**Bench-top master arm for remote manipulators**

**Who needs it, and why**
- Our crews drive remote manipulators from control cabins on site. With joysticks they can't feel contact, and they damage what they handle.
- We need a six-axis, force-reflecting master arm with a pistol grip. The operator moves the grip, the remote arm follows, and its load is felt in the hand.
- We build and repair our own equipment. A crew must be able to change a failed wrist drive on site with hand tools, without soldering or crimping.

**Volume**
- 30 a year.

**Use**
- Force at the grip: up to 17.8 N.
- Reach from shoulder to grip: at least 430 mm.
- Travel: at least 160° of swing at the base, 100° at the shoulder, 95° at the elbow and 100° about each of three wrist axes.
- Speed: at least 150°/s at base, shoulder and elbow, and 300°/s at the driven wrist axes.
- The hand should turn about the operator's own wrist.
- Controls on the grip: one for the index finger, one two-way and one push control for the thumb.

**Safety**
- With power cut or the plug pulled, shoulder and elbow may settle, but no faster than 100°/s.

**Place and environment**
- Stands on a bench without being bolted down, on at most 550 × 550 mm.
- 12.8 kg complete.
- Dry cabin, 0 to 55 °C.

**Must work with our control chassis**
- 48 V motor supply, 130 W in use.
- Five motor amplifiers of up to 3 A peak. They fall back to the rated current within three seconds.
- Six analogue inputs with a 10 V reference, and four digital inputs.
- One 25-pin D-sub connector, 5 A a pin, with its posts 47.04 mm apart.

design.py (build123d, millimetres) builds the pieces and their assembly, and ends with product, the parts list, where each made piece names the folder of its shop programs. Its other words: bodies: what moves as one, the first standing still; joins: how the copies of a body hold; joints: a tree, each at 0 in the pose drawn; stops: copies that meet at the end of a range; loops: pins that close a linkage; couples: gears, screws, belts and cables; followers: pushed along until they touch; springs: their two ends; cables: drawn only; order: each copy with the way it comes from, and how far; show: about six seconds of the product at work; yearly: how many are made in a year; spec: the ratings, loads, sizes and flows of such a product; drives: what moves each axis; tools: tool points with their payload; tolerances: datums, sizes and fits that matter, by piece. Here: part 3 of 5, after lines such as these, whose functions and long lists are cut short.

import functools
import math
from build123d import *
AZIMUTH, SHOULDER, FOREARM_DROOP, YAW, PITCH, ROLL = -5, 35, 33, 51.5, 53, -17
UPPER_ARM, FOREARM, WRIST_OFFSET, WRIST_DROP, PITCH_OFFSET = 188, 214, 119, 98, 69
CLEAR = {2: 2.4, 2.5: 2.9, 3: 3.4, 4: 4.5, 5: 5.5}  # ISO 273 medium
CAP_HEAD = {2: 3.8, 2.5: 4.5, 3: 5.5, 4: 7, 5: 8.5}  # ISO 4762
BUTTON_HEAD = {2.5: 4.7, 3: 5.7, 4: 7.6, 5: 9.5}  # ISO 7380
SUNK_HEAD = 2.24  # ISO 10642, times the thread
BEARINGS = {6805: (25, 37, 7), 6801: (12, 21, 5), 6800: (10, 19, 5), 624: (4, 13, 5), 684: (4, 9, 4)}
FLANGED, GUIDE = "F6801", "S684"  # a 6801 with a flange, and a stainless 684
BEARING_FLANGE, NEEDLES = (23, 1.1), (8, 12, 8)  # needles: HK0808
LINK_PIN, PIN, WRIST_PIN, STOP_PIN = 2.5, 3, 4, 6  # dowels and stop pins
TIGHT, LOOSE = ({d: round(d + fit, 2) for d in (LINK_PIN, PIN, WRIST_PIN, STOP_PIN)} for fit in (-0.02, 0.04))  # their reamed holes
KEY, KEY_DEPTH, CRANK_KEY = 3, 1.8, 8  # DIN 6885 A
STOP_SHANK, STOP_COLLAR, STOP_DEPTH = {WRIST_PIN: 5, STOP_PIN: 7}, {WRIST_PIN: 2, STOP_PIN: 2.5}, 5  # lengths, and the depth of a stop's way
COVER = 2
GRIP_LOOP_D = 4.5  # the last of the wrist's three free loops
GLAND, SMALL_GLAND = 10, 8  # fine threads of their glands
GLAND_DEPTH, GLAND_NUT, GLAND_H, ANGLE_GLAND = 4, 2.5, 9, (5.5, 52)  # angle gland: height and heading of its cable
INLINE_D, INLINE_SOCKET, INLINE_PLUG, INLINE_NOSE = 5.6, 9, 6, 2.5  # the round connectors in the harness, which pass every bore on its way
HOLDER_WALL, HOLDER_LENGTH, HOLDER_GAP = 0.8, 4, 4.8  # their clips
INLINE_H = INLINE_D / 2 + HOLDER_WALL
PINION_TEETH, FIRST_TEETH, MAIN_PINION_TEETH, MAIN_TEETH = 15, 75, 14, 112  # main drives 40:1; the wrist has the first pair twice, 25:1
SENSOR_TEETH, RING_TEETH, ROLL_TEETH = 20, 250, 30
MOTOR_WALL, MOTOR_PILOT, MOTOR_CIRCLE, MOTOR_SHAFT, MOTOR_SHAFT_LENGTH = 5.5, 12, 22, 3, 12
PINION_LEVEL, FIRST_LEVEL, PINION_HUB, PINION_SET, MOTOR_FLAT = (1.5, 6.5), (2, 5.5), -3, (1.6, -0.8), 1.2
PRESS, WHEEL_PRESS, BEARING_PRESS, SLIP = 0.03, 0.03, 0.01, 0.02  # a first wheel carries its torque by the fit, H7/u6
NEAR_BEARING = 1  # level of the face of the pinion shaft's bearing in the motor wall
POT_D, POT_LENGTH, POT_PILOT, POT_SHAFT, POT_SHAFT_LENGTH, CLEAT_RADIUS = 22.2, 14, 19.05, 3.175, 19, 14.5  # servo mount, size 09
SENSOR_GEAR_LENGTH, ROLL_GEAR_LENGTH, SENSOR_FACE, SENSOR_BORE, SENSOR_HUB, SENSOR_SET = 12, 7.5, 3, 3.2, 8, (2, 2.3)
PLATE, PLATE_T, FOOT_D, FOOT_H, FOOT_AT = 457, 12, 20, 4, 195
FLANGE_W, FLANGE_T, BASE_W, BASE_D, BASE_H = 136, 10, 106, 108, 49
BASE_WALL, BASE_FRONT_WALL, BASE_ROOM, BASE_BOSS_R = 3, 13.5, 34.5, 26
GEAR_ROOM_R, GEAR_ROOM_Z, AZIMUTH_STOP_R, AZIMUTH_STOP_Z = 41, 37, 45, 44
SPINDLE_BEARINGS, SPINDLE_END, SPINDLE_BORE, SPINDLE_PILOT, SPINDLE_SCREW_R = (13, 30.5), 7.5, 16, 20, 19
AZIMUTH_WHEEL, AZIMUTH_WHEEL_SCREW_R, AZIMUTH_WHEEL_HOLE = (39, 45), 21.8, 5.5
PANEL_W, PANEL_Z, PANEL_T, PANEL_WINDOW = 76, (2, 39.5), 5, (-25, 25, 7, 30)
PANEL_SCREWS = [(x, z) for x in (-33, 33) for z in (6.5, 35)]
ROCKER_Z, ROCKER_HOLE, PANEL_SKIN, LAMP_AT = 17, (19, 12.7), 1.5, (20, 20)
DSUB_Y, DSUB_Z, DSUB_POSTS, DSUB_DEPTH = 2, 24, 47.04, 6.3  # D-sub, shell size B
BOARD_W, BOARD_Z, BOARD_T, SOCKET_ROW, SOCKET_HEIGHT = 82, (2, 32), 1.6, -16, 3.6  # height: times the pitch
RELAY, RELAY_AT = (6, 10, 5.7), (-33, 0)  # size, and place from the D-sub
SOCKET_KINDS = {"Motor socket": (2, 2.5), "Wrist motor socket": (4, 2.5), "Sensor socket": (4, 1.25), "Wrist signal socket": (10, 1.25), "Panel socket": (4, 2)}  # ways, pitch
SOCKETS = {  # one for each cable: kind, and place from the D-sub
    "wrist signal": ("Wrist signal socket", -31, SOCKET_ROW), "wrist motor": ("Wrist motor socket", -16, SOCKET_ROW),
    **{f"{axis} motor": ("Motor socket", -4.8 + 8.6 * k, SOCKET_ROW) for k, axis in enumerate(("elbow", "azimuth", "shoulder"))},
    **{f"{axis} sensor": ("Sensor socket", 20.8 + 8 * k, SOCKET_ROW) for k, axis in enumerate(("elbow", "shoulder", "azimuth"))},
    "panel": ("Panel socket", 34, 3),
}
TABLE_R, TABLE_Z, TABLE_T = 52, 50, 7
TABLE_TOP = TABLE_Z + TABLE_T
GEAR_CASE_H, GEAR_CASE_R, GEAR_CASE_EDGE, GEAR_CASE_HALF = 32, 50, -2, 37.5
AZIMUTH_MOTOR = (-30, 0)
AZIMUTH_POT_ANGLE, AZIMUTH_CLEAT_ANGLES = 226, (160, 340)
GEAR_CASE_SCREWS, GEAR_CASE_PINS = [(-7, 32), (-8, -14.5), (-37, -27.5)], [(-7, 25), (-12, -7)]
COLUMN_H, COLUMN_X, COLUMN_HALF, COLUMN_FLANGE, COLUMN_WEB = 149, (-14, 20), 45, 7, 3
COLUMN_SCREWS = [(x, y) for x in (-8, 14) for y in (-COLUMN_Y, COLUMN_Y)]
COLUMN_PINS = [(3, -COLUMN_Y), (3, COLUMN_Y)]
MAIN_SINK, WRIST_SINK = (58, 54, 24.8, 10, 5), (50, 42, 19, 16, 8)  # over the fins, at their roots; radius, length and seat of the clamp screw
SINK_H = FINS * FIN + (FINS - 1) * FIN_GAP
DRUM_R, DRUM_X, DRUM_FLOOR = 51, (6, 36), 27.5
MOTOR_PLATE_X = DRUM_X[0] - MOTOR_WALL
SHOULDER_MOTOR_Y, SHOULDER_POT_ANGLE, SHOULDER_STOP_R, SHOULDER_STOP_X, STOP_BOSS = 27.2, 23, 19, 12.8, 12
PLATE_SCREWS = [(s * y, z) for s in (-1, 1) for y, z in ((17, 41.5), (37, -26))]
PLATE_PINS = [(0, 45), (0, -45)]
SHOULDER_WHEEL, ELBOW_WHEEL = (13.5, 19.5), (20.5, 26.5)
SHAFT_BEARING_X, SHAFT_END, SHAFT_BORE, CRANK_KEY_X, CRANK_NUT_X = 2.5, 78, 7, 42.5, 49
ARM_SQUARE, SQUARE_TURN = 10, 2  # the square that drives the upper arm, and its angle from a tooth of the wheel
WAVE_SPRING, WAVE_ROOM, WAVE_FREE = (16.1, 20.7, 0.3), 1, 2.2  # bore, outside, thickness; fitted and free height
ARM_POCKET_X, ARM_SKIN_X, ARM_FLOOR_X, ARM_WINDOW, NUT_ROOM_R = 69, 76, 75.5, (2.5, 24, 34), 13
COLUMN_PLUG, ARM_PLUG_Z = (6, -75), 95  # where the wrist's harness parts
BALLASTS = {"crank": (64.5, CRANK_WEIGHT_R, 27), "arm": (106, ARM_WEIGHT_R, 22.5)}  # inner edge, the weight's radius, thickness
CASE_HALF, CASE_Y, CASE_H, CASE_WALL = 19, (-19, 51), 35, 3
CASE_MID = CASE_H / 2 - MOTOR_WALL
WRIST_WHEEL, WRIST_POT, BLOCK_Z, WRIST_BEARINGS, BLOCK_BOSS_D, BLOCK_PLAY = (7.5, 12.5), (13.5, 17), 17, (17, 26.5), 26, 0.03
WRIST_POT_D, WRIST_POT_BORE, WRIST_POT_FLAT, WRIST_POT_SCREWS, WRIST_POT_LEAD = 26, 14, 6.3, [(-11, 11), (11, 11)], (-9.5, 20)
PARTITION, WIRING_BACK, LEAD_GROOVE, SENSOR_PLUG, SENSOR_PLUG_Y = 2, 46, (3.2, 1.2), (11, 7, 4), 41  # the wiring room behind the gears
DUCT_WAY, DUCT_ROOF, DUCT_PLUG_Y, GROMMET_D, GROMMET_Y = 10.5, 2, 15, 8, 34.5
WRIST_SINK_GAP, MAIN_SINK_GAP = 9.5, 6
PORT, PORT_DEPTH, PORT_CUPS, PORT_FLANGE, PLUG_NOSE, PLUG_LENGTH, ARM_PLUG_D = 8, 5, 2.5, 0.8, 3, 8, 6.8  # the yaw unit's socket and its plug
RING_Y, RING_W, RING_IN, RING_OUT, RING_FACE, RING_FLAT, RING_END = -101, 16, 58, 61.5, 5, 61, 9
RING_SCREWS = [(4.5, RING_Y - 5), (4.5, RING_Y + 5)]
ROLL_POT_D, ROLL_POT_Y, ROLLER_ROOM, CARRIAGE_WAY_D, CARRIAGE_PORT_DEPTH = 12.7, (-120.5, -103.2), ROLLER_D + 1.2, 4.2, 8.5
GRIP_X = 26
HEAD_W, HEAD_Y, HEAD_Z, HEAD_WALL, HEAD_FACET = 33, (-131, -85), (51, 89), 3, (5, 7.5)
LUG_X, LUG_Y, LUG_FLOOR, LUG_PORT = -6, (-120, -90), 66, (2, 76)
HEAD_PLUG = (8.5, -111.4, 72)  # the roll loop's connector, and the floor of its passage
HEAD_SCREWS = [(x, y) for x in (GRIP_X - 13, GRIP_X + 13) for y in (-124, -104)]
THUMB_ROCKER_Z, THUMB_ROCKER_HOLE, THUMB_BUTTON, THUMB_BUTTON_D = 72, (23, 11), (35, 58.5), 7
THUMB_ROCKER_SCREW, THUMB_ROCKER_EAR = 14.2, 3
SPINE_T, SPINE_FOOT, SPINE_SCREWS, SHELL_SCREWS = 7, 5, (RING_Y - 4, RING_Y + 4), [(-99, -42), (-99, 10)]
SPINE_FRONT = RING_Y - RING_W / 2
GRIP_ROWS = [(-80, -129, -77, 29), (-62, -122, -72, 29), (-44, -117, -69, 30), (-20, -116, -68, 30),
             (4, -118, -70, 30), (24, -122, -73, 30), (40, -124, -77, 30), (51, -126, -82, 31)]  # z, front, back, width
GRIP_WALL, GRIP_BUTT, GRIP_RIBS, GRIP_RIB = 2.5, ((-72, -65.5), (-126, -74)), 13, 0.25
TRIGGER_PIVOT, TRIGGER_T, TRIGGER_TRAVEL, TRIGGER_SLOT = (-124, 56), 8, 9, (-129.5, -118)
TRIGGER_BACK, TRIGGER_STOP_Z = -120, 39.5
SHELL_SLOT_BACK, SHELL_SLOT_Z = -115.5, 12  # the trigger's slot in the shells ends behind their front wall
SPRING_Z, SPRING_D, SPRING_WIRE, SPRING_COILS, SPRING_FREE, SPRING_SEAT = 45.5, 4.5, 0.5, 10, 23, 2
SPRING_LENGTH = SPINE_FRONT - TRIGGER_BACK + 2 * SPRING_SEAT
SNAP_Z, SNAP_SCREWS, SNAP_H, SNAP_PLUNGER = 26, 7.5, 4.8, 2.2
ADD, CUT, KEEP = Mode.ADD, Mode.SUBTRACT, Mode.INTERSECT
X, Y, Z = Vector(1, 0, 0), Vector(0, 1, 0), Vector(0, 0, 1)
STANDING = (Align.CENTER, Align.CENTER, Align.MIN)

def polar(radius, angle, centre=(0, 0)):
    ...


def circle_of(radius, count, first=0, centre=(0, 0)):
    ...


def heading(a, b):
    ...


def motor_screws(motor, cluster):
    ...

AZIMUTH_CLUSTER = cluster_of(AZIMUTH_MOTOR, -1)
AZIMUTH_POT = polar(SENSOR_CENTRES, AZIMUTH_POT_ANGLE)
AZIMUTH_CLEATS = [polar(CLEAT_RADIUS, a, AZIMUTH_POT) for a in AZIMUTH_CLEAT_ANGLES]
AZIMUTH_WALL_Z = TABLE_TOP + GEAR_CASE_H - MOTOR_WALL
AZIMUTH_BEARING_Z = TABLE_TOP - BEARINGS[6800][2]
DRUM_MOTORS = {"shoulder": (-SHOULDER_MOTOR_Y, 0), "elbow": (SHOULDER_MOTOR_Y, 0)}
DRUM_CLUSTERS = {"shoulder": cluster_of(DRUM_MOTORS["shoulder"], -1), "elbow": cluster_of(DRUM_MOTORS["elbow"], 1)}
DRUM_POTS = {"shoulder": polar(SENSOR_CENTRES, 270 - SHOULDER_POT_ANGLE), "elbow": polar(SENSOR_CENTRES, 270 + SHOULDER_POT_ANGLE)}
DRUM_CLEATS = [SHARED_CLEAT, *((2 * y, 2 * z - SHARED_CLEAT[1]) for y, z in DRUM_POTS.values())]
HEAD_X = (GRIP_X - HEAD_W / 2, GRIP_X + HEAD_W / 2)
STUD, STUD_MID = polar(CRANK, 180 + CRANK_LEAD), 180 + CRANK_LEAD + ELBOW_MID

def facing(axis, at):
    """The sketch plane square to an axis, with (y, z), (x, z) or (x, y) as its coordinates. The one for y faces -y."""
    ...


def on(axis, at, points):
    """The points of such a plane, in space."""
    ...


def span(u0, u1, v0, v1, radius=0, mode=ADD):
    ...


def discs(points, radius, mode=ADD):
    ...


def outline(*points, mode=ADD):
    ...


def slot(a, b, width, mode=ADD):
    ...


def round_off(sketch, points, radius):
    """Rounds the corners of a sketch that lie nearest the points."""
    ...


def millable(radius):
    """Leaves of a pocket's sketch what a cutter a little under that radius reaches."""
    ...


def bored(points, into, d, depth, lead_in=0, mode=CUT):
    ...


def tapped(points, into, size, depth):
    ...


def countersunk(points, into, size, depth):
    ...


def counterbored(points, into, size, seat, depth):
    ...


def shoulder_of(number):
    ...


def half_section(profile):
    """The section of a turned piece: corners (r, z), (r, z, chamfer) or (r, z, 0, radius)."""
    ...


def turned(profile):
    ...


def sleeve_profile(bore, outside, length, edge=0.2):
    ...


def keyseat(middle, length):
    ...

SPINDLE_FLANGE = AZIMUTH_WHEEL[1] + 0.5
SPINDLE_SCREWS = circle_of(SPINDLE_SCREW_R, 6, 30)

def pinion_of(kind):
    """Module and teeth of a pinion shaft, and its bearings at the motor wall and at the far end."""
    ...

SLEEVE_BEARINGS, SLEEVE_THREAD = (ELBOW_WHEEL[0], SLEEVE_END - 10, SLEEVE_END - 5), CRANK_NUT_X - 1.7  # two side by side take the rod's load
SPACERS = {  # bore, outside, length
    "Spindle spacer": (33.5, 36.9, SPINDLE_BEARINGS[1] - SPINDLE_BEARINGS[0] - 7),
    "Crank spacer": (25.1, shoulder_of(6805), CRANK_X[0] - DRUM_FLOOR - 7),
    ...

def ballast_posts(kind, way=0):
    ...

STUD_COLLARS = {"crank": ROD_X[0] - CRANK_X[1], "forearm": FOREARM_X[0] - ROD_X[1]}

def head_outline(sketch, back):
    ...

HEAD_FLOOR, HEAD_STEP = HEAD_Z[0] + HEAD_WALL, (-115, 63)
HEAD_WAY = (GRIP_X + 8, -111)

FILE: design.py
def make_switch_head():
    (low, top), (left, right), (front, back) = HEAD_Z, HEAD_X, HEAD_Y
    with BuildPart() as head:
        with BuildSketch(facing("z", low)) as plan:
            head_outline(plan, back)
        extrude(amount=top - low)
        with BuildSketch(facing("z", low)):
            span(LUG_X, left, front, back)
        extrude(amount=RING_FLAT - low, mode=CUT)
        with BuildSketch(facing("x", right)):
            outline((back, top - HEAD_FACET[1]), (back, top), (back - HEAD_FACET[0], top))
        extrude(amount=LUG_X - right, mode=CUT)
        # rooms of the switches and of the cable
        for start, floor in ((front + HEAD_WALL, HEAD_STEP[1]), (HEAD_STEP[0], HEAD_FLOOR)):
            with BuildSketch(facing("z", floor)):
                span(left + HEAD_WALL, right - HEAD_WALL, start, LUG_Y[1] - 2.5)
                discs(HEAD_SCREWS, 3, CUT)
                millable(4.1)
            extrude(amount=top, mode=CUT)
        with BuildSketch(facing("z", LUG_FLOOR)):
            span(LUG_X + 2.5, left - 1, LUG_Y[0] + HEAD_WALL, LUG_Y[1] - 2.5, 3.1)
        extrude(amount=top, mode=CUT)
        with BuildSketch(facing("z", HEAD_PLUG[2])):
            span(LUG_PORT[0], GRIP_X, HEAD_PLUG[1] - INLINE_H - 0.6, HEAD_PLUG[1] + INLINE_H + 0.6)
        extrude(amount=top, mode=CUT)
        with BuildSketch(facing("z", low)):
            span(GRIP_X - TRIGGER_T / 2 - 0.2, GRIP_X + TRIGGER_T / 2 + 0.2, *TRIGGER_SLOT)
            discs([(GRIP_X + s * (TRIGGER_T / 2 + 0.2), y) for s in (-1, 1) for y in (TRIGGER_SLOT[0] + 1.6, TRIGGER_SLOT[1] - 1.6)], 1.6)  # corner reliefs
        extrude(amount=HEAD_STEP[1] - low, mode=CUT)
        bored([(right, *TRIGGER_PIVOT)], -X, PIN, HEAD_W, 0.3)
        tapped(on("z", top, HEAD_SCREWS), -Z, 2.5, 7)
        bored(on("z", low, [(GRIP_X, y) for y in SPINE_SCREWS]), Z, CLEAR[3], HEAD_WALL)
        bored(on("z", low, [HEAD_WAY]), Z, 4, HEAD_WALL)
        bored(on("z", RING_FLAT, RING_SCREWS), Z, CLEAR[3], LUG_FLOOR - RING_FLAT)
        bored([(0, RING_Y, RING_FLAT)], Z, LOOSE[WRIST_PIN], LUG_FLOOR - RING_FLAT)
        bored(on("y", LUG_Y[0], [LUG_PORT]), Y, SMALL_GLAND, 2 * HEAD_WALL)  # fine thread
        with BuildSketch(facing("y", back)), Locations((GRIP_X, THUMB_ROCKER_Z)):
            RectangleRounded(*THUMB_ROCKER_HOLE, 2.1)
        extrude(amount=12, mode=CUT)
        tapped([(GRIP_X + s * THUMB_ROCKER_SCREW, back, THUMB_ROCKER_Z) for s in (-1, 1)], -Y, 2, 5.7)
        bored(on("y", back, [THUMB_BUTTON]), -Y, THUMB_BUTTON_D, 12)  # M7 x 0.75
    return head.part


def make_head_lid():
    with BuildPart() as lid:
        with BuildSketch() as plan:
            head_outline(plan, LUG_Y[1])
        extrude(amount=COVER)
        countersunk(on("z", COVER, HEAD_SCREWS), -Z, 2.5, COVER)
    return lid.part


def make_grip_frame():
    left, right, sole = GRIP_X - SPINE_T / 2, GRIP_X + SPINE_T / 2, -RING_FLAT - SPINE_FOOT
    with BuildPart() as frame:
        with BuildSketch(facing("y", RING_Y)) as side:
            span(left, right, sole, HEAD_Z[0])
            span(LUG_X, right, sole, -RING_FLAT)
            round_off(side, [(left, -RING_FLAT)], 4.1)
        extrude(amount=RING_W / 2, both=True)
        countersunk(on("z", sole, RING_SCREWS), Z, 3, SPINE_FOOT)
        bored([(0, RING_Y, sole)], Z, LOOSE[WRIST_PIN], SPINE_FOOT)
        tapped([(GRIP_X, y, HEAD_Z[0]) for y in SPINE_SCREWS], -Z, 3, 6)
        bored(on("x", left, SHELL_SCREWS), X, CLEAR[3], SPINE_T)
        bored([(GRIP_X, SPINE_FRONT, SPRING_Z)], Y, SPRING_D + 0.5, SPRING_SEAT)
        tapped([(GRIP_X, SPINE_FRONT, SNAP_Z + s * SNAP_SCREWS) for s in (-1, 1)], Y, 2, 5)
    return frame.part


def grip_section(z, front, back, width, wall):
    """An oval with full corners. The back strap carries fine ribs."""
    points, count, strap = [], 8 * GRIP_RIBS if not wall else 24, 4 * GRIP_RIBS
    for k in range(count):
        if wall:
            angle, rib = 90 + 360 * (k + 0.5) / count, 0
        elif k <= strap:
            angle, rib = 38 + 104 * k / strap, GRIP_RIB * (1 + math.cos(math.pi * (k / 2 + 1))) * -1
        else:
            angle, rib = 142 + 256 * (k - strap) / (count - strap), 0
        c, s = polar(1, angle)
        r = (abs(c / (width / 2 - wall)) ** 2.4 + abs(s / ((back - front) / 2 - wall)) ** 2.4) ** (-1 / 2.4) + rib
        points.append((GRIP_X + r * c, (front + back) / 2 + r * s, z))
    return Face(Wire([Edge.make_spline(points, periodic=True, parameters=list(range(count + 1)))]))


@functools.cache
def grip_body(wall=0):
    (y0, z0), (y1, z1) = GRIP_BUTT
    butt = lambda y: z0 + wall + (y - y0) * (z1 - z0) / (y1 - y0)
    with BuildPart() as body:
        loft([grip_section(*row, wall) for row in GRIP_ROWS])
        with BuildSketch(Plane.YZ):
            outline((-150, butt(-150)), (-50, butt(-50)), (-50, HEAD_Z[0] - 0.2 - wall), (-150, HEAD_Z[0] - 0.2 - wall))
        extrude(amount=2 * GRIP_X, mode=KEEP)
    return body.part


SHELL_SCREW_SEAT = GRIP_X - 10.5


def make_grip_shell(side):
    """side -1 lies toward the ring and passes the screws, side 1 holds their inserts."""
    face = GRIP_X + side * SPINE_T / 2
    with BuildPart() as room:
        add(grip_body(GRIP_WALL))
        bored(on("x", face, SHELL_SCREWS), side * X, 10, 20, mode=CUT)
        with BuildSketch(facing("x", face)):
            for z in (-58, -16):
                span(-140, -60, z - 1, z + 1)  # ribs
        extrude(amount=side * 20, mode=CUT)
    with BuildPart() as shell:
        add(grip_body())
        add(room.part, mode=CUT)
        with BuildSketch(facing("x", GRIP_X + side * 0.05)):
            span(-150, -50, -90, 60)
        extrude(amount=side * 20, mode=KEEP)
        with BuildSketch(facing("x", GRIP_X)):
            span(-140, SHELL_SLOT_BACK, SHELL_SLOT_Z, HEAD_Z[0])  # the trigger's slot
        extrude(amount=side * (TRIGGER_T / 2 + 0.6), mode=CUT)
        with BuildSketch(facing("z", HEAD_Z[0] - 4)):
            span(GRIP_X - SPINE_T / 2 - 0.3, GRIP_X + SPINE_T / 2 + 0.3, -120, RING_Y + RING_W / 2 + 0.3)
            slot((GRIP_X, HEAD_WAY[1]), HEAD_WAY, 5)  # open to the joint, so that the shell goes on over the trigger switch's wires
        extrude(amount=4, mode=CUT)
        if side < 0:
            with BuildSketch(facing("x", 0)):
                span(SPINE_FRONT - 0.3, SPINE_FRONT + RING_W + 0.3, -RING_FLAT - SPINE_FOOT - 0.3, -RING_FLAT + 4.5)
            extrude(amount=GRIP_X, mode=CUT)
            counterbored(on("x", GRIP_X - 20, SHELL_SCREWS), X, 3, SHELL_SCREW_SEAT - GRIP_X + 20, 20)
        else:
            bored(on("x", face, SHELL_SCREWS), X, 4, 7.5)
    return shell.part

def trigger_stop_y():
    """The nose on the trigger's back that meets the frame at the end of the pull."""
    turn, drop = math.radians(TRIGGER_TRAVEL), TRIGGER_PIVOT[1] - TRIGGER_STOP_Z + 1.5
    return TRIGGER_PIVOT[0] + (SPINE_FRONT - TRIGGER_PIVOT[0] - drop * math.sin(turn)) / math.cos(turn)


def make_trigger():
    nose, rest = trigger_stop_y(), TRIGGER_SLOT[1]
    with BuildPart() as trigger:
        with BuildSketch(facing("x", GRIP_X)) as side:
            with BuildLine():
                Polyline((-128, 51), (-128, 59), (-123, 63), (rest, 63), (rest, 58), (TRIGGER_BACK, 53), (TRIGGER_BACK, TRIGGER_STOP_Z + 1.5), (nose, TRIGGER_STOP_Z + 1.5),
                         (nose, TRIGGER_STOP_Z - 1.5), (TRIGGER_BACK, TRIGGER_STOP_Z - 1.5), (TRIGGER_BACK, 22), (-130, 15), (-134, 17))
                RadiusArc((-134, 17), (-128, 51), -35)
            make_face()
            round_off(side, [(TRIGGER_BACK, TRIGGER_STOP_Z + s * 1.5) for s in (-1, 1)], 1.5)
            round_off(side, [(-130, 15), (-134, 17), (TRIGGER_BACK, 22), (-128, 59)], 1.5)
        extrude(amount=TRIGGER_T / 2, both=True)
        bored([(GRIP_X - TRIGGER_T / 2, *TRIGGER_PIVOT)], X, PIN + 0.1, TRIGGER_T)
        bored([(GRIP_X, TRIGGER_BACK, SPRING_Z)], -Y, SPRING_D + 0.5, SPRING_SEAT)
    return trigger.part


TRIGGER_PIN = [(0, -HEAD_W + 1), (PIN / 2 - 0.01, -HEAD_W + 1, 0.3), (PIN / 2 - 0.01, -10), (PIN / 2 + PRESS / 2, -10), (PIN / 2 + PRESS / 2, 0), (3, 0), (3, 3, 0.6), (0, 3)]


def make_trigger_pin():
    with BuildPart() as pin:
        turned(TRIGGER_PIN)
    return pin.part


def make_trigger_spring():
    with BuildPart() as spring:
        Cylinder(SPRING_D / 2, SPRING_LENGTH, align=STANDING)
        bored([(0, 0, 0)], Z, SPRING_D - 2 * SPRING_WIRE, SPRING_LENGTH)
    return spring.part


# ---------------------------------------------------------------- bought parts
def hex_socket(top, flats, depth):
    with BuildSketch(facing("z", top)) as socket:
        RegularPolygon(flats / 2, 6, major_radius=False)
    extrude(socket.sketch, -depth, mode=CUT)


def make_screw(kind, size, length):
    r, point = size / 2, 0.12 * size
    shank = [(0, -length), (r, -length, point)]
    with BuildPart() as screw:
        if kind == "cap":
            turned(shank + [(r, 0), (CAP_HEAD[size] / 2, 0), (CAP_HEAD[size] / 2, size, 0.1 * size), (0, size)])
        elif kind == "button":
            head = BUTTON_HEAD[size] / 2
            turned(shank + [(r, 0), (head, 0), (head, 0.55 * size, 0, 0.46 * size), (0, 0.55 * size)])
        elif kind == "sunk":
            turned(shank + [(r, r - SUNK_HEAD * r), (SUNK_HEAD * r, 0), (0, 0)])
        else:
            turned(shank + [(r, 0), (0, 0)])
        hex_socket({"cap": size, "button": 0.55 * size}.get(kind, 0), {"cap": 0.8, "set": 0.5}.get(kind, 0.62) * size, 0.45 * size)
    return screw.part


def make_turned(profile):
    with BuildPart() as piece:
        turned(profile)
    return piece.part


def make_bearing_ring(number, ring):
    bore, outside, width = {FLANGED: BEARINGS[6801], GUIDE: BEARINGS[684]}.get(number) or BEARINGS[number]
    race = bore + 0.32 * (outside - bore)
    if ring == "inner":
        return make_turned(sleeve_profile(bore, race, width, 0.05))
    profile = sleeve_profile(race + (0.4 if number in BEARINGS else 0.1), outside, width, 0.3 if bore > 4 else 0.15)
    if number == FLANGED:
        profile[1:2] = [(BEARING_FLANGE[0] / 2, 0), (BEARING_FLANGE[0] / 2, BEARING_FLANGE[1]), (outside / 2, BEARING_FLANGE[1])]
    return make_turned(profile)


def make_needle_bearing():
    return make_turned(sleeve_profile(NEEDLES[0] + 0.03, *NEEDLES[1:], 0.4))


def make_wave_spring():
    """Three waves, drawn 0.2 higher than the room that they are squeezed into."""
    bore, outside, thickness = WAVE_SPRING
    rise = (WAVE_ROOM + 0.2 - thickness) / 2
    rims = [Edge.make_spline([(*polar(d / 2, a), rise * (1 + math.cos(math.radians(3 * a))) - 0.1) for a in range(0, 360, 15)], periodic=True) for d in (bore, outside)]
    with BuildPart() as spring:
        extrude(Face.make_surface_from_curves(*rims), thickness, dir=Z)
    return spring.part


def make_dowel(d, length):
    return make_turned([(0, 0), (d / 2, 0, 0.1 * d), (d / 2, length, 0.1 * d), (0, length)])


def make_foot():
    return make_turned([(0, 0), (0, -FOOT_H), (0.42 * FOOT_D, -FOOT_H), (FOOT_D / 2, 0)])


MOTOR_CAP_SCREW = 220


def make_motor_case(motor):
    """The mounting face is z = 0, the shaft points to +z."""
    r, length, journal = motor[0] / 2, motor[1], MOTOR_SHAFT / 2 + 0.02
    with BuildPart() as case:
        turned([(journal, 1.5), (MOTOR_PILOT / 2 - 0.015, 1.5, 0.3), (MOTOR_PILOT / 2 - 0.015, 0), (r, 0, 0.3), (r, -length, 0.6), (0, -length), (0, -length + 1),
                (journal, -length + 1), (journal, -length + 3.5), (r - 5, -length + 3.5), (r - 5, -6.5), (journal, -6.5)])
        bored(on("z", 0, circle_of(MOTOR_CIRCLE / 2, 4, 45)), -Z, 3, 5.5)
        # seam of the end cap, and the sunk head of its screw
        revolve(half_section([(r - 0.3, 1.5 - length), (r + 0.1, 1.1 - length), (r + 0.1, 1.9 - length)]), Axis.Z, mode=CUT)
        bored([(*polar(r - 4, MOTOR_CAP_SCREW), -length)], Z, 3.4, 0.8)
        bored([(*polar(r - 4, MOTOR_CAP_SCREW), 0.1 - length)], Z, 2.6, 0.8, mode=ADD)
    return case.part


def make_motor_rotor(motor):
    r, length, shaft = motor[0] / 2 - 5.4, motor[1], MOTOR_SHAFT / 2 - 0.01
    with BuildPart() as rotor:
        turned([(0, MOTOR_SHAFT_LENGTH), (shaft, MOTOR_SHAFT_LENGTH, 0.2), (shaft, -6.6), (r, -6.6), (r, -length + 3.6), (shaft, -length + 3.6), (shaft, -length + 1.1), (0, -length + 1.1)])
        with BuildSketch(facing("z", MOTOR_WALL + PINION_HUB)):
            span(MOTOR_FLAT, MOTOR_SHAFT, -MOTOR_SHAFT, MOTOR_SHAFT)
        extrude(amount=MOTOR_SHAFT_LENGTH, mode=CUT)
    return rotor.part


def make_pot_case():
    """Servo mount, size 09: pilot, flange and the groove for its cleats."""
    r, pilot, journal = POT_D / 2, POT_PILOT / 2 - 0.015, POT_SHAFT / 2 + 0.02
    return make_turned([(journal, 1.6), (pilot, 1.6, 0.3), (pilot, 0), (r, 0), (r, -1.5), (r - 1.2, -1.5), (r - 1.2, -3.1), (r, -3.1), (r, -POT_LENGTH, 0.5), (0, -POT_LENGTH),
                        (0, -8.1), (4.1, -8.1), (4.1, -4.9), (journal, -4.9)])


def make_pot_shaft(length=POT_SHAFT_LENGTH):
    return make_turned([(0, length), (POT_SHAFT / 2, length, 0.3), (POT_SHAFT / 2, -5), (4, -5), (4, -8), (0, -8)])


def make_roll_pot_case():
    r, journal, length = ROLL_POT_D / 2 - 0.015, POT_SHAFT / 2 + 0.02, ROLL_POT_Y[1] - ROLL_POT_Y[0]
    return make_turned([(journal, 0), (r, 0, 0.3), (r, -length, 0.4), (0, -length), (0, -8.1), (4.1, -8.1), (4.1, -4.9), (journal, -4.9)])


def make_cleat():
    heel = CLEAT_RADIUS - POT_D / 2 - 0.1
    return make_turned([(1.1, 0), (heel, 0), (heel, 1.5), (heel + 0.9, 1.5), (heel + 0.9, 2.8), (1.1, 2.8)])


def make_hollow_pot_case():
    low, high = WRIST_POT
    with BuildPart() as case:
        with BuildSketch(facing("z", low)):
            Circle(WRIST_POT_D / 2)
            for ear in WRIST_POT_SCREWS:
                slot((0, 0), ear, 5.6)
            span(WRIST_POT_LEAD[0] - 3, WRIST_POT_LEAD[0] + 3, 0, WRIST_POT_LEAD[1])  # its lead leaves here
            Circle(WRIST_POT_BORE / 2 + 1.52, mode=CUT)
        extrude(amount=high - low)
        countersunk(on("z", low, WRIST_POT_SCREWS), Z, 2, high - low)
    return case.part


def make_hollow_pot_rotor():
    """Its flat sets the middle of the track at the middle of the travel."""
    with BuildPart() as rotor:
        turned(sleeve_profile(WRIST_POT_BORE - SLIP, WRIST_POT_BORE + 3, WRIST_POT[1] - WRIST_POT[0] - 0.4))
        with BuildSketch():
            span(WRIST_POT_FLAT, WRIST_POT_BORE / 2, -3.2, 3.2)
        extrude(amount=WRIST_POT[1] - WRIST_POT[0] - 0.4)
    return rotor.part


def make_ring_nut():
    with BuildPart() as nut:
        turned(sleeve_profile(25, 32, 3.5, 0.3))
        with Locations((0, 0, 2.3)), PolarLocations(15.5, 4):
            Box(3, 3, 2, align=STANDING, mode=CUT)
    return nut.part


def make_locknut():
    with BuildPart() as nut:
        turned([(12, SPINDLE_END), (16, SPINDLE_END, 0.4), (16, SPINDLE_BEARINGS[0] - 2), (shoulder_of(6805) / 2, SPINDLE_BEARINGS[0] - 2),
                (shoulder_of(6805) / 2, SPINDLE_BEARINGS[0]), (12, SPINDLE_BEARINGS[0])])
        with PolarLocations(16, 4):
            Box(3, 4, 40, mode=CUT)
    return nut.part


def make_nut(size, flats, height):
    with BuildPart() as nut:
        with BuildSketch():
            RegularPolygon(flats / 2, 6, major_radius=False)
            Circle(size / 2, mode=CUT)
        extrude(amount=height)
    return nut.part


def make_clip(groove, outside, thickness, gap):
    with BuildPart() as clip:
        with BuildSketch():
            Circle(outside / 2)
            Circle(groove / 2, mode=CUT)
            span(-gap / 2, gap / 2, 0, outside, mode=CUT)
        extrude(amount=thickness)
    return clip.part


def make_key(length):
    with BuildPart() as key:
        with BuildSketch(Plane.YZ):
            keyseat(0, length)
        extrude(amount=KEY)
    return key.part


def make_dsub():
    """Shell size B. z = 0 is the face of the flange, the board lies at -DSUB_DEPTH."""
    with BuildPart() as plug:
        with BuildSketch():
            RectangleRounded(53, 12.5, 1)
        extrude(amount=-DSUB_DEPTH)
        with BuildSketch() as shell:
            outline((-19, -4.6), (19, -4.6), (20.3, 4.6), (-20.3, 4.6))
            fillet(shell.vertices(), 2.5)
        extrude(amount=6)
        extrude(offset(shell.sketch, -0.5, mode=Mode.PRIVATE), 6, mode=CUT)
        bored([(2.77 * (k - 6 + row / 2), 1.42 - 2.84 * row, 0) for row in (0, 1) for k in range(13 - row)], Z, 1, 5, mode=ADD)
        bored([(s * DSUB_POSTS / 2, 0, 0) for s in (-1, 1)], -Z, 3, 5.5)
    return plug.part


def make_jack_post():
    with BuildPart() as post:
        with BuildSketch():
            RegularPolygon(2.4, 6, major_radius=False)
            Circle(1.25, mode=CUT)
        extrude(amount=4.8)
        bored([(0, 0, 0.5)], -Z, 3, 6.5, mode=ADD)
    return post.part


def make_relay():
    with BuildPart() as relay:
        Box(*RELAY, align=STANDING)
    return relay.part


def make_socket(kind):
    """With its plug in it."""
    ways, pitch = SOCKET_KINDS[kind]
    with BuildPart() as socket:
        Box((ways + 1) * pitch, 2.3 * pitch, 2.8 * pitch, align=STANDING)
        Box((ways + 0.4) * pitch, 1.7 * pitch, SOCKET_HEIGHT * pitch, align=STANDING)
    return socket.part


def rocker(bezel, half, peaks, hole, depth):
    """A rocker in its bezel, on its body. z = 0 is the face of the panel; peaks are the heights of its two ends."""
    with BuildSketch() as frame:
        RectangleRounded(*bezel[:2], 1)
    extrude(frame.sketch, bezel[2])
    with BuildSketch() as body:
        RectangleRounded(hole[0] - 0.2, hole[1] - 0.2, 2.1)
    extrude(body.sketch, -depth)
    with BuildSketch(Plane.XZ) as paddle:
        outline((-half, 0), (half, 0), (half, peaks[1]), (0.5 * half, peaks[1] - 1), (0.3 * half, bezel[2] + 2), (-0.3 * half, bezel[2] + 2), (-0.5 * half, peaks[0] - 1), (-half, peaks[0]))
        round_off(paddle, [(-half, peaks[0]), (half, peaks[1])], 1)
    extrude(paddle.sketch, bezel[1] / 2 - 2.5, both=True)


def make_enable_switch():
    """A spring arm at each end latches behind the panel's skin."""
    side, catch, root = ROCKER_HOLE[0] / 2 - 0.1, -PANEL_SKIN - 0.05, -12
    with BuildPart() as switch:
        rocker((21, 15, 2), 8.5, (4.4, 5.5), ROCKER_HOLE, 14)
        with BuildSketch(Plane.XZ):
            for s in (-1, 1):
                span(s * (side - 2), s * (side + 1), root, 0)
        extrude(amount=3, both=True, mode=CUT)
        with BuildSketch(Plane.XZ):
            for s in (-1, 1):
                outline(*((s * (side + out), z) for out, z in ((0, root), (0, -6), (0.6, catch - 0.4), (0.6, catch), (0, catch), (0, -0.4), (-0.8, -0.4), (-0.8, root))))
        extrude(amount=2.5, both=True)
    return switch.part


def make_thumb_rocker():
    ears = [(s * THUMB_ROCKER_SCREW, 0) for s in (-1, 1)]
    with BuildPart() as switch:
        rocker((HEAD_W, 15, 5), 12, (15, 15), THUMB_ROCKER_HOLE, 13)
        bored(on("z", 0, ears), Z, CLEAR[2], THUMB_ROCKER_EAR)
        with BuildSketch(facing("z", THUMB_ROCKER_EAR)):
            for x, y in ears:
                slot((x, y), (2 * x, y), CAP_HEAD[2] + 0.4)
        extrude(amount=5, mode=CUT)
    return switch.part


def make_button():
    """Its bush is threaded M7 x 0.75."""
    r = THUMB_BUTTON_D / 2
    return make_turned([(0, -12), (r - 0.6, -12), (r - 0.6, -7), (r, -7), (r, 0), (4.5, 0), (4.5, 2, 0.4), (3, 2), (3, 5.5, 0, 1), (0, 5.5)])


def make_lamp():
    return make_turned([(0, 0), (1.9, 0), (1.9, 1), (1.5, 1), (1.5, 5, 0, 1.4), (0, 5)])


def make_arm_socket():
    """z = 0 is the face of the wall that it is screwed into."""
    r, flange, mouth = PORT / 2, PORT / 2 + 0.6, PORT / 2 - 1.2
    return make_turned([(0, -PORT_DEPTH - PORT_CUPS), (mouth, -PORT_DEPTH - PORT_CUPS), (mouth, -PORT_DEPTH), (r, -PORT_DEPTH, 0.5), (r, 0), (flange, 0), (flange, PORT_FLANGE),
                        (mouth, PORT_FLANGE), (mouth, -PLUG_NOSE), (0, -PLUG_NOSE)])


def make_arm_plug():
    nose = PORT / 2 - 1.2 - SLIP
    return make_turned([(0, -PLUG_NOSE), (nose, -PLUG_NOSE, 0.3), (nose, PORT_FLANGE), (ARM_PLUG_D / 2, PORT_FLANGE), (ARM_PLUG_D / 2, PLUG_LENGTH, 0.4), (0, PLUG_LENGTH)])


def make_inline_socket():  # z = 0 is the face that its plug meets
    r, mouth = INLINE_D / 2, INLINE_D / 2 - 0.6
    return make_turned([(0, -INLINE_SOCKET), (r, -INLINE_SOCKET, 0.2), (r, 0, 0.2), (mouth, 0), (mouth, -INLINE_NOSE), (0, -INLINE_NOSE)])


def make_inline_plug():
    r, nose = INLINE_D / 2, INLINE_D / 2 - 0.6 - SLIP
    return make_turned([(0, -INLINE_NOSE), (nose, -INLINE_NOSE, 0.3), (nose, 0), (r, 0), (r, INLINE_PLUG, 0.2), (0, INLINE_PLUG)])


def make_socket_clip():  # open toward +x
    with BuildPart() as clip:
        with BuildSketch(facing("z", -HOLDER_LENGTH)):
            Circle(INLINE_H - 0.1)
            span(-INLINE_H, -INLINE_H / 2, -INLINE_H, INLINE_H)
            Circle(INLINE_D / 2, mode=CUT)
            span(0, INLINE_D, -HOLDER_GAP / 2, HOLDER_GAP / 2, mode=CUT)
        extrude(amount=HOLDER_LENGTH)
    return clip.part


def make_sensor_plug():  # with its socket
    with BuildPart() as plug:
        Box(*SENSOR_PLUG, align=STANDING)
    return plug.part


def gland_base(size):
    """Thread and hexagon. z = 0 is the face of the wall."""
    turned([(0, -GLAND_DEPTH), (size / 2, -GLAND_DEPTH, 0.5), (size / 2, 0), (0, 0)])
    with BuildSketch() as flats:
        RegularPolygon(size / 2 + 1, 6, major_radius=False)
    extrude(flats.sketch, GLAND_NUT)


def make_gland(size, cable, boot=True):
    """Its cap squeezes a rubber boot onto the cable's jacket, or a ring that stays under the cap."""
    r, cap, top = cable / 2, size / 2 + 0.3, GLAND_H if boot else 2 * GLAND_NUT
    with BuildPart() as gland:
        gland_base(size)
        turned([(0, GLAND_NUT), (cap, GLAND_NUT), (cap, 2 * GLAND_NUT, 0.6), *[(r + 1.3, 2 * GLAND_NUT), (r + 0.6, top)] * boot, (0, top)])
        bored([(0, 0, top)], -Z, cable, top + GLAND_DEPTH, 0.3)
    return gland.part


def make_angle_gland():
    """Its elbow swivels until the hexagon is tightened. The cable leaves along x."""
    r, height = SMALL_GLAND / 2, ANGLE_GLAND[0]
    with BuildPart() as gland:
        gland_base(SMALL_GLAND)
        turned([(0, GLAND_NUT), (r, GLAND_NUT), (r, height + 3.4, 0, 1), (0, height + 3.4)])
        bored([(0, 0, height)], X, GRIP_LOOP_D + 1.2, GLAND_H, mode=ADD)
        bored([(0, 0, height)], X, GRIP_LOOP_D, GLAND_H)
        bored([(0, 0, height + GRIP_LOOP_D / 2 + 0.2)], -Z, GRIP_LOOP_D + 0.5, 2 * GLAND_H)
    return gland.part


def make_grommet():
    r = GROMMET_D / 2
    return make_turned([(r - 0.7, -CASE_WALL), (r - 0.02, -CASE_WALL, 0.3), (r - 0.02, 0), (r + 0.8, 0), (r + 0.8, 0.8, 0.3), (r - 0.7, 0.8, 0, 0.6)])


def make_insert():
    return make_turned([(1.5, 0), (2, 0), (2, -4), (1.5, -4)])


def make_snap_switch():
    """Its foot is z = 0, its plunger points to +z."""
    with BuildPart() as switch:
        Box(6, 10, SNAP_H, align=STANDING)
        Box(6, 2 * SNAP_SCREWS + 5, 2, align=STANDING)
        bored([(0, s * SNAP_SCREWS, 0) for s in (-1, 1)], Z, CLEAR[2], 2)
        bored([(0, 0, SNAP_H)], -Z, 2.04, 1)
        bored([(0, 0, SNAP_H - 1)], -Z, 3.04, 3.5)
    return switch.part


def make_snap_plunger():
    return make_turned([(0, SNAP_H + SNAP_PLUNGER), (1, SNAP_H + SNAP_PLUNGER, 0, 0.8), (1, SNAP_H - 1), (1.5, SNAP_H - 1), (1.5, SNAP_H - 3), (0, SNAP_H - 3)])


# ---------------------------------------------------------------- frames of the links
BASE = Pos(0, 0, FOOT_H + PLATE_T)
TURRET = BASE * Rot(0, 0, AZIMUTH)
DRUM = TURRET * Pos(0, 0, TABLE_TOP + COLUMN_H)
ARM = DRUM * Rot(SHOULDER, 0, 0)
LEVER = DRUM * Rot(FOREARM_DROOP, 0, 0)
FORE = ARM * Pos(0, 0, UPPER_ARM) * Rot(FOREARM_DROOP - SHOULDER, 0, 0)
ROD = LEVER * Pos(0, *STUD) * Rot(SHOULDER - FOREARM_DROOP, 0, 0)
YOKE = FORE * Pos(WRIST_OFFSET, -FOREARM, -WRIST_DROP) * Rot(0, 0, YAW)
LINK = YOKE * Rot(PITCH, 0, 0)
GRIP = LINK * Rot(0, ROLL, 0)
ACROSS = Location(Plane.YZ)  # lays a turned piece along x
OVER = Rot(180, 0, 0)


def seat(point, z_dir, x_dir=None):
    return Location(Plane(point, x_dir or (Y if abs(Vector(z_dir).X) > 0.9 else X), z_dir))


def spot(frame, point=(0, 0, 0)):
    return [round(v, 4) for v in (frame * Pos(*point)).position]


def way(frame, direction=Z):
    return [round(v, 6) for v in (frame * Pos(*direction)).position - frame.position]


UNITS = {"yaw": FORE * seat((WRIST_OFFSET, -FOREARM, CASE_MID), -Z, -X), "pitch": YOKE * seat((-PITCH_OFFSET - CASE_MID, 0, 0), X, Y)}

# ---------------------------------------------------------------- copies, joins and the order of assembly
COPIES, BODIES, JOINS, JOINTS, COUPLES, DRIVES = {}, {"frame": []}, [], [], [], []


def fit(piece, body, place):
    name = f"{piece}-{len(COPIES.setdefault(piece, [])) + 1}"
    COPIES[piece].append(place)
    BODIES.setdefault(body, []).append(name)
    return name


def place_of(copy):
    piece, _, number = copy.rpartition("-")
    return COPIES[piece][int(number) - 1]


def put(copies, frame=None, direction=Z, travel=60):
    step = {"put": [copies] if isinstance(copies, str) else list(copies)}
    return step | {"from": way(frame, direction), "travel": travel} if frame else step


def led(copies, frame, *moves):
    return put(copies) | {"path": [way(frame, move) for move in moves]}


def group(name, steps):
    return {"group": name, "steps": steps}


def join(a, b, how="press"):
    JOINS.append([a, b, how])


def hinge(name, on_body, moves, frame, point=(0, 0, 0), axis=Z, **more):
    JOINTS.append({"name": name, "type": "hinge", "on": on_body, "moves": moves, "at": spot(frame, point), "axis": way(frame, axis), **more})


# Screws, nuts and the elbow pin are set with removable thread locker.
SCREWS, DOWELS = {}, {}


def screws(kind, size, length, body, frame, points, outward):
    """Screws with their heads toward outward, and the step that drives them."""
    piece = f"{dict(cap='Cap', button='Button', sunk='Countersunk', set='Set')[kind]} screw M{size}x{length}"
    SCREWS[piece] = (kind, size, length)
    return put([fit(piece, body, frame * seat(p, outward)) for p in points], frame, outward, length + 8)


def dowels(size, body, frame, points, toward, *pressed_in, start=None):
    """Dowels of that diameter and length, which stand on the points and reach toward a side, and the step that presses them."""
    piece = "Dowel {}x{}".format(*size)
    DOWELS[piece] = size
    names = [fit(piece, body, frame * seat(p, toward)) for p in points]
    for name in names:
        for holder in pressed_in:
            join(name, holder)
    return put(names, frame, start or toward, size[1] + 10)


def stop(pin, body, frame, point, toward, pressed_in):
    """A stop pin whose collar stands on the point, with its bumper."""
    place, names = frame * seat(point, toward), ("Large stop pin", "Large bumper") if pin == STOP_PIN else ("Stop pin", "Bumper")
    stud, bumper = fit(names[0], body, place), fit(names[1], body, place * Pos(0, 0, STOP_COLLAR[pin]))
    join(stud, pressed_in), join(bumper, stud, "glue")
    return [put(stud, place, Z, 15), put(bumper, place, Z, 12)]


def bearing(number, housing, housing_body, shaft_body, place):
    """Both rings, standing on the place. The outer one is a light press fit, where a housing is named."""
    outer, inner = fit(f"Bearing {number} outer", housing_body, place), fit(f"Bearing {number} inner", shaft_body, place)
    if housing:
        join(outer, housing)
    return [outer, inner]  # an inner ring that is joined to its shaft is a push fit there


def flanged_pair(housing, housing_body, shaft_body, frame, levels, spacer, third=False):
    """Two flanged bearings back to back, with the spacer that sets their preload, and perhaps a plain one beside the lower. The inner rings are a push fit, and are clamped endwise."""
    low, high = (bearing(FLANGED, housing, housing_body, shaft_body, place) for place in (frame * Pos(0, 0, levels[0]), frame * Pos(0, 0, levels[1] + 5) * OVER))
    between = [fit(spacer, shaft_body, frame * Pos(0, 0, levels[1] - SPACERS[spacer][2]))]
    if third:
        between.append(bearing(6801, housing, housing_body, shaft_body, frame * Pos(0, 0, levels[0] + 5)))
    return [put(high, frame, Z), *(put(copies, frame, -Z) for copies in (*between, low))]


def meshed(a, a_teeth, a_angle, b, b_teeth):
    """The angle of a tooth of the gear at b that meshes with the gear at a."""
    line = heading(a, b)
    return line + 180 + 180 / b_teeth - (a_angle - line) * a_teeth / b_teeth


def hub_screw(gear, body, bears_at=POT_SHAFT / 2, screw=SENSOR_SET, length=2.5):
    return screws("set", screw[0], length, body, place_of(gear), [(bears_at + length, 0, screw[1])], X)


def motor_drive(axis, body, frame, wall, motor, cluster, kind, wheel, wheel_angle, joint, sense=1):
    """Motor, first stage and pinion shaft of one axis. The frame lies on the inner face of the motor wall, with z away from the motor."""
    rotor_body, cluster_body, (_, teeth, number, _) = f"{axis} rotor", f"{axis} cluster", pinion_of(kind)
    size, wheel_teeth = ("Wrist", FIRST_TEETH) if kind == "wrist" else ("Arm" if kind == "azimuth" else "Long", MAIN_TEETH)
    mount = frame * Pos(*motor, -MOTOR_WALL) * Rot(0, 0, heading(motor, cluster))
    in_mesh = frame * Pos(*motor) * Rot(0, 0, meshed(cluster, FIRST_TEETH, 0, motor, PINION_TEETH))
    case, rotor = fit(f"{size} motor", body, mount), fit(f"{size} motor rotor", rotor_body, in_mesh * Pos(0, 0, -MOTOR_WALL))
    pinion = fit("Motor pinion", rotor_body, in_mesh)
    first = fit("First wheel", cluster_body, frame * Pos(*cluster))
    shaft = fit(f"{kind.capitalize()} pinion shaft", cluster_body, frame * Pos(*cluster) * Rot(0, 0, meshed((0, 0), wheel_teeth, wheel_angle, cluster, teeth)))
    near = bearing(number, wall, body, cluster_body, frame * Pos(*cluster, NEAR_BEARING - BEARINGS[number][2]))
    join(pinion, rotor, "glue"), join(first, shaft), join(near[1], shaft)
    hinge(cluster_body, body, cluster_body, frame, (*cluster, 0))
    hinge(rotor_body, body, rotor_body, frame, (*motor, 0))
    COUPLES.append({"follows": cluster_body, "drive": joint, "ratio": -sense * wheel_teeth / teeth, "between": [shaft, wheel]})
    COUPLES.append({"follows": rotor_body, "drive": cluster_body, "ratio": -FIRST_TEETH / PINION_TEETH, "between": [pinion, first]})
    ratio = wheel_teeth / teeth * FIRST_TEETH / PINION_TEETH * EFFICIENCY
    rated, peak, speed = RATINGS[size]
    DRIVES.append({"joint": axis, "by": [case, rotor], "rated": round(rated * ratio, 2), "peak": round(peak * ratio, 2), "speed": speed, "brake": False})
    steps = [put(near, frame), group(f"{axis} motor", [put([case, rotor]), put(pinion, frame), hub_screw(pinion, rotor_body, MOTOR_FLAT, PINION_SET, 2)]),
             put(f"@{axis} motor", frame, -Z), screws("sunk", 3, 10, body, frame, on("z", 0, motor_screws(motor, cluster)), Z)]
    # the first wheel is pressed on at the bench, before the shaft meets a bearing
    cluster_steps = [group(cluster_body, [put(shaft), put(first, frame, -Z)]), put(f"@{cluster_body}", frame, -Z)]
    return {"case": case, "shaft": shaft, "cluster": cluster_steps, "steps": steps}


def geared_pot(axis, body, mount, frame, at, gear_z, wheel, wheel_angle, joint, sense=1):
    """A servo-mount potentiometer, whose face lies at mount in the frame of its drive."""
    moving, place = f"{axis} sensor", frame * Pos(*at, mount)
    case, shaft = fit("Potentiometer", body, place), fit("Potentiometer shaft", moving, place)
    gear = fit("Sensor gear", moving, frame * Pos(*at, gear_z - SENSOR_GEAR_LENGTH) * Rot(0, 0, meshed((0, 0), MAIN_TEETH, wheel_angle, at, SENSOR_TEETH)))
    hinge(moving, body, moving, place)
    COUPLES.append({"follows": moving, "drive": joint, "ratio": -sense * MAIN_TEETH / SENSOR_TEETH, "between": [gear, wheel]})
    aside = Vector(*at).normalized() * 1.2
    return [group(moving, [put([case, shaft]), put(gear, frame), hub_screw(gear, moving)]), led(f"@{moving}", frame, -Z * 2, aside, -Z * 50)]


def cleats(body, frame, face, points, ways):
    steps = [led(fit("Servo cleat", body, frame * seat((*p, face), -Z)), frame, Vector(*w) * 3, -Z * 25) for p, w in zip(points, ways)]
    return steps + [screws("cap", 2, 8, body, frame, on("z", face - 2.8, points), -Z)]


def heat_sink(piece, sink, body, place, motor, side=Z):
    ring = fit(piece, body, place)
    join(ring, motor, "clamp")
    return [put(ring, place, side), screws("cap", 3, sink[3], body, place, [(-sink[4], sink[2], SINK_H / 2)], -X)]


def gland(piece, body, place):
    """It is slid onto its loop beforehand, and screwed in once the loop's end has passed the hole."""
    return put(fit(piece, body, place), place, Z, 12)


def inline_socket(body, place, wall):
    """A clip that sticks to a wall, and the socket that snaps into it. The place has x away from the wall, and z toward the plug."""
    clip, socket = fit("Socket clip", body, place * Pos(0, 0, -0.5)), fit("Inline socket", body, place)
    join(clip, wall, "glue"), join(clip, socket, "clamp")
    return [put(clip, place, X, 20), put(socket, place, X, 20)]


def inline_plug(body, place):
    return led(fit("Inline plug", body, place), place, Z * (INLINE_NOSE + 0.5), X * 20)


def mirrored(point):
    return point[0], -point[1]


EFFICIENCY = 0.92
RATINGS = {"Arm": (0.08, 0.25, 180), "Long": (0.08, 0.25, 180), "Wrist": (0.04, 0.11, 360)}  # N m of the motor, rated and peak; degrees a second of the joint


def build_shoulder(column):
    """Both coaxial drives in the drum, and the motor plate."""
    frame, across = DRUM * Pos(DRUM_X[0], 0, 0) * ACROSS, DRUM * ACROSS
    plate = fit("Motor plate", "turret", DRUM)
    sleeve, shaft = fit("Elbow sleeve", "crank", LEVER * ACROSS), fit("Shoulder shaft", "upper arm", ARM * ACROSS * Rot(0, 0, -SQUARE_TURN))
    main = bearing(6805, column, "turret", "crank", across * Pos(0, 0, DRUM_FLOOR))
    left, right, last = (bearing(6801, sleeve, "crank", "upper arm", across * Pos(0, 0, x)) for x in SLEEVE_BEARINGS)
    tail = bearing(6801, None, "turret", "upper arm", across * Pos(0, 0, SHAFT_BEARING_X))
    join(tail[1], shaft)
    steps, pots, clusters = [put(column), put(main, DRUM, -X)], [], []
    plate_steps = [put(plate), put(fit("Wave spring", "turret", across * Pos(0, 0, SHAFT_BEARING_X - WAVE_ROOM)), DRUM, X, 20)]
    for axis, wheel, angle, joint, level in (("shoulder", shaft, SHOULDER - SQUARE_TURN, "shoulder", SHOULDER_WHEEL), ("elbow", sleeve, FOREARM_DROOP, "crank", ELBOW_WHEEL)):
        drive = motor_drive(axis, "turret", frame, plate, DRUM_MOTORS[axis], DRUM_CLUSTERS[axis], axis, wheel, angle, joint)
        far = bearing(624, column, "turret", f"{axis} cluster", across * Pos(*DRUM_CLUSTERS[axis], DRUM_FLOOR))
        join(far[1], drive["shaft"])
        steps.append(put(far, DRUM, -X))
        plate_steps += drive["steps"]
        clusters += drive["cluster"]  # the elbow's pinion slides through the teeth of both wheels, which are turned into line
        pots += geared_pot(axis, "turret", -MOTOR_WALL, frame, DRUM_POTS[axis], level[1] - 1.5 - DRUM_X[0], wheel, angle, joint)
    plate_steps += stop(STOP_PIN, "turret", DRUM, (SHOULDER_STOP_X, 0, SHOULDER_STOP_R), X, plate)
    steps += [group("sleeve", [put(sleeve), put(left, DRUM, -X), put(fit("Shaft spacer", "upper arm", ARM * ACROSS * Pos(0, 0, ELBOW_WHEEL[0] + 5)), DRUM, X), put(right, DRUM, X), put(last, DRUM, X)]),
              put("@sleeve", DRUM, -X, 90), group("shoulder shaft", [put(shaft), put(tail, DRUM, -X)]), put("@shoulder shaft", DRUM, -X, 110), *clusters,
              dowels((PIN, 12), "turret", DRUM, on("x", MOTOR_PLATE_X + 12, PLATE_PINS), -X, column),  # they take the plate before its journals and teeth do
              group("motor plate", plate_steps), put("@motor plate", DRUM, -X), screws("sunk", 4, 12, "turret", DRUM, on("x", MOTOR_PLATE_X, PLATE_SCREWS), -X),
              *pots, *cleats("turret", frame, -MOTOR_WALL, DRUM_CLEATS, [(0, 0.9), (-0.7, -0.7), (0.7, -0.7)])]
    return steps

def build_turret(wheel):
    """Turntable, azimuth drive, column and spindle."""
    frame = TURRET * seat((0, 0, AZIMUTH_WALL_Z), -Z)
    table, case, column = fit("Turntable", "turret", TURRET), fit("Azimuth gear case", "turret", TURRET * Pos(0, 0, TABLE_TOP)), fit("Column", "turret", DRUM)
    drive = motor_drive("azimuth", "turret", frame, case, mirrored(AZIMUTH_MOTOR), mirrored(AZIMUTH_CLUSTER), "azimuth", wheel, AZIMUTH, "azimuth")
    lower = bearing(6800, table, "turret", "azimuth cluster", TURRET * Pos(*AZIMUTH_CLUSTER, AZIMUTH_BEARING_Z))
    join(lower[1], drive["shaft"])
    face = AZIMUTH_WALL_Z - TABLE_TOP
    return [put(table), put(lower, TURRET), *drive["cluster"],
            *geared_pot("azimuth", "turret", face, frame, mirrored(AZIMUTH_POT), AZIMUTH_WALL_Z - AZIMUTH_WHEEL[0] - 1.5, wheel, AZIMUTH, "azimuth"),
            *cleats("turret", frame, face, [mirrored(p) for p in AZIMUTH_CLEATS], [polar(1, -a) for a in AZIMUTH_CLEAT_ANGLES]),
            dowels((PIN, 10), "turret", TURRET, on("z", TABLE_Z + 1, COLUMN_PINS + GEAR_CASE_PINS), Z, table), *stop(STOP_PIN, "turret", TURRET, (-AZIMUTH_STOP_R, 0, TABLE_Z), -Z, table),
            group("gear case", [put(case), *drive["steps"]]), put("@gear case", TURRET), screws("cap", 3, 35, "turret", TURRET, on("z", TABLE_TOP + GEAR_CASE_H - 3, GEAR_CASE_SCREWS), Z),
            *heat_sink("Azimuth heat sink", MAIN_SINK, "turret", TURRET * Pos(*AZIMUTH_MOTOR, TABLE_TOP + GEAR_CASE_H + MAIN_SINK_GAP), drive["case"]),
            group("column", build_shoulder(column)), led("@column", TURRET, Z * 6, X * 90), screws("sunk", 4, 16, "turret", TURRET, on("z", TABLE_Z, COLUMN_SCREWS), -Z),
            put(fit("Spindle", "turret", TURRET), TURRET, -Z), screws("sunk", 3, 10, "turret", TURRET, on("z", SPINDLE_FLANGE, SPINDLE_SCREWS), -Z)]


PLUG = BASE * seat((BASE_W / 2 - BASE_WALL, DSUB_Y, DSUB_Z), X)
BOARD = BASE * seat((BASE_W / 2 - BASE_WALL - DSUB_DEPTH, DSUB_Y, DSUB_Z), -X, -Y)
PANEL = BASE * seat((0, PANEL_T - BASE_D / 2, 0), -Y)
IN_COLUMN = DRUM * seat((COLUMN_X[1] - COLUMN_WEB - INLINE_H, *COLUMN_PLUG), Z, -X)
IN_ARM = ARM * seat((ARM_FLOOR_X - INLINE_H, 0, ARM_PLUG_Z), Z, -X)
IN_HEAD = GRIP * seat((*HEAD_PLUG[:2], HEAD_PLUG[2] + INLINE_H), -X, Z)
IN_DUCT = seat((0, DUCT_PLUG_Y, INLINE_H), -Y, Z)


def build_base():
    base, wheel = fit("Base", "frame", BASE), fit("Azimuth wheel", "frame", BASE)
    lower, upper = (bearing(6805, base, "frame", "turret", BASE * Pos(0, 0, z)) for z in SPINDLE_BEARINGS)
    between = BASE * Pos(0, 0, SPINDLE_BEARINGS[0] + 7)
    board, plug, relay = fit("Junction board", "frame", BOARD), fit("Connector", "frame", PLUG), fit("Relay", "frame", BOARD * Pos(*RELAY_AT, BOARD_T))
    sockets = [fit(kind, "frame", BOARD * Pos(x, y, BOARD_T)) for kind, x, y in SOCKETS.values()]
    for part in (plug, relay, *sockets):
        join(part, board, "solder")
    panel, rocker, lamp = fit("Front panel", "frame", PANEL), fit("Enable switch", "frame", PANEL * Pos(0, ROCKER_Z, PANEL_SKIN)), fit("Lamp", "frame", PANEL * Pos(*LAMP_AT, -1))
    join(rocker, panel, "snap")
    join(lamp, panel, "glue")
    # the spindle slides into both bearings, so the turret is lowered without force; the locknut then clamps their inner rings and the preload spacer against its shoulder
    return [put(base), put(lower, BASE), put(fit("Spindle spacer", "frame", between), BASE), put(fit("Preload spacer", "turret", between), BASE), put(upper, BASE), put(wheel, BASE),
            screws("sunk", 3, 12, "frame", BASE, on("z", AZIMUTH_WHEEL[1], circle_of(AZIMUTH_WHEEL_SCREW_R, 4, 45)), Z),
            group("board", [put(board), put(plug, BOARD, -Z, 20), put([relay, *sockets], BOARD, Z, 20)]), led("@board", BASE, -X * 6.5, -Z * 50),
            put([fit("Jack post", "frame", PLUG * Pos(s * DSUB_POSTS / 2, 0, 1.5)) for s in (-1, 1)], BASE, X, 20),
            group("panel", [put(panel), put(rocker, PANEL, Z, 30), put(lamp, PANEL, -Z, 15)]), put("@panel", PANEL), screws("sunk", 3, 10, "frame", PANEL, on("z", PANEL_T, PANEL_SCREWS), Z),
            group("turret", build_turret(wheel)), put("@turret", BASE, Z, 80), put(fit("Spindle locknut", "turret", TURRET), BASE, -Z, 30),
            *inline_socket("turret", IN_COLUMN, "Column-1")]  # it comes up the spindle, and all leads are plugged into the board while the base is open


def ballast(kind, body, frame, face, way):
    thickness = BALLASTS[kind][2]
    place = frame * seat((face + thickness, 0, 0), -X, way)
    return [put(fit(f"{kind.capitalize()} ballast", body, place), frame, -X, 40), screws("sunk", 5, 20, body, place, on("z", thickness, ballast_posts(kind)), Z)]


def rod_end(kind, link, body, frame, face, toward, rod):
    """A stud that is pressed into a link, the needle bearing of the rod's eye, and the clip."""
    place, collar = frame * seat((face, *STUD), toward), STUD_COLLARS[kind]
    stud, needles = fit(f"{kind.capitalize()} stud", body, place), fit("Needle bearing", "rod", place * Pos(0, 0, collar))
    clip = fit("E-clip", body, place * Pos(0, 0, collar + NEEDLES[2] + 0.12) * Rot(0, 0, 90 * toward.X + 180))
    join(stud, link), join(needles, rod)
    return put(stud, place, Z, 20), put(needles, DRUM, X, 15), put(clip, place_of(clip), -Y, 20)
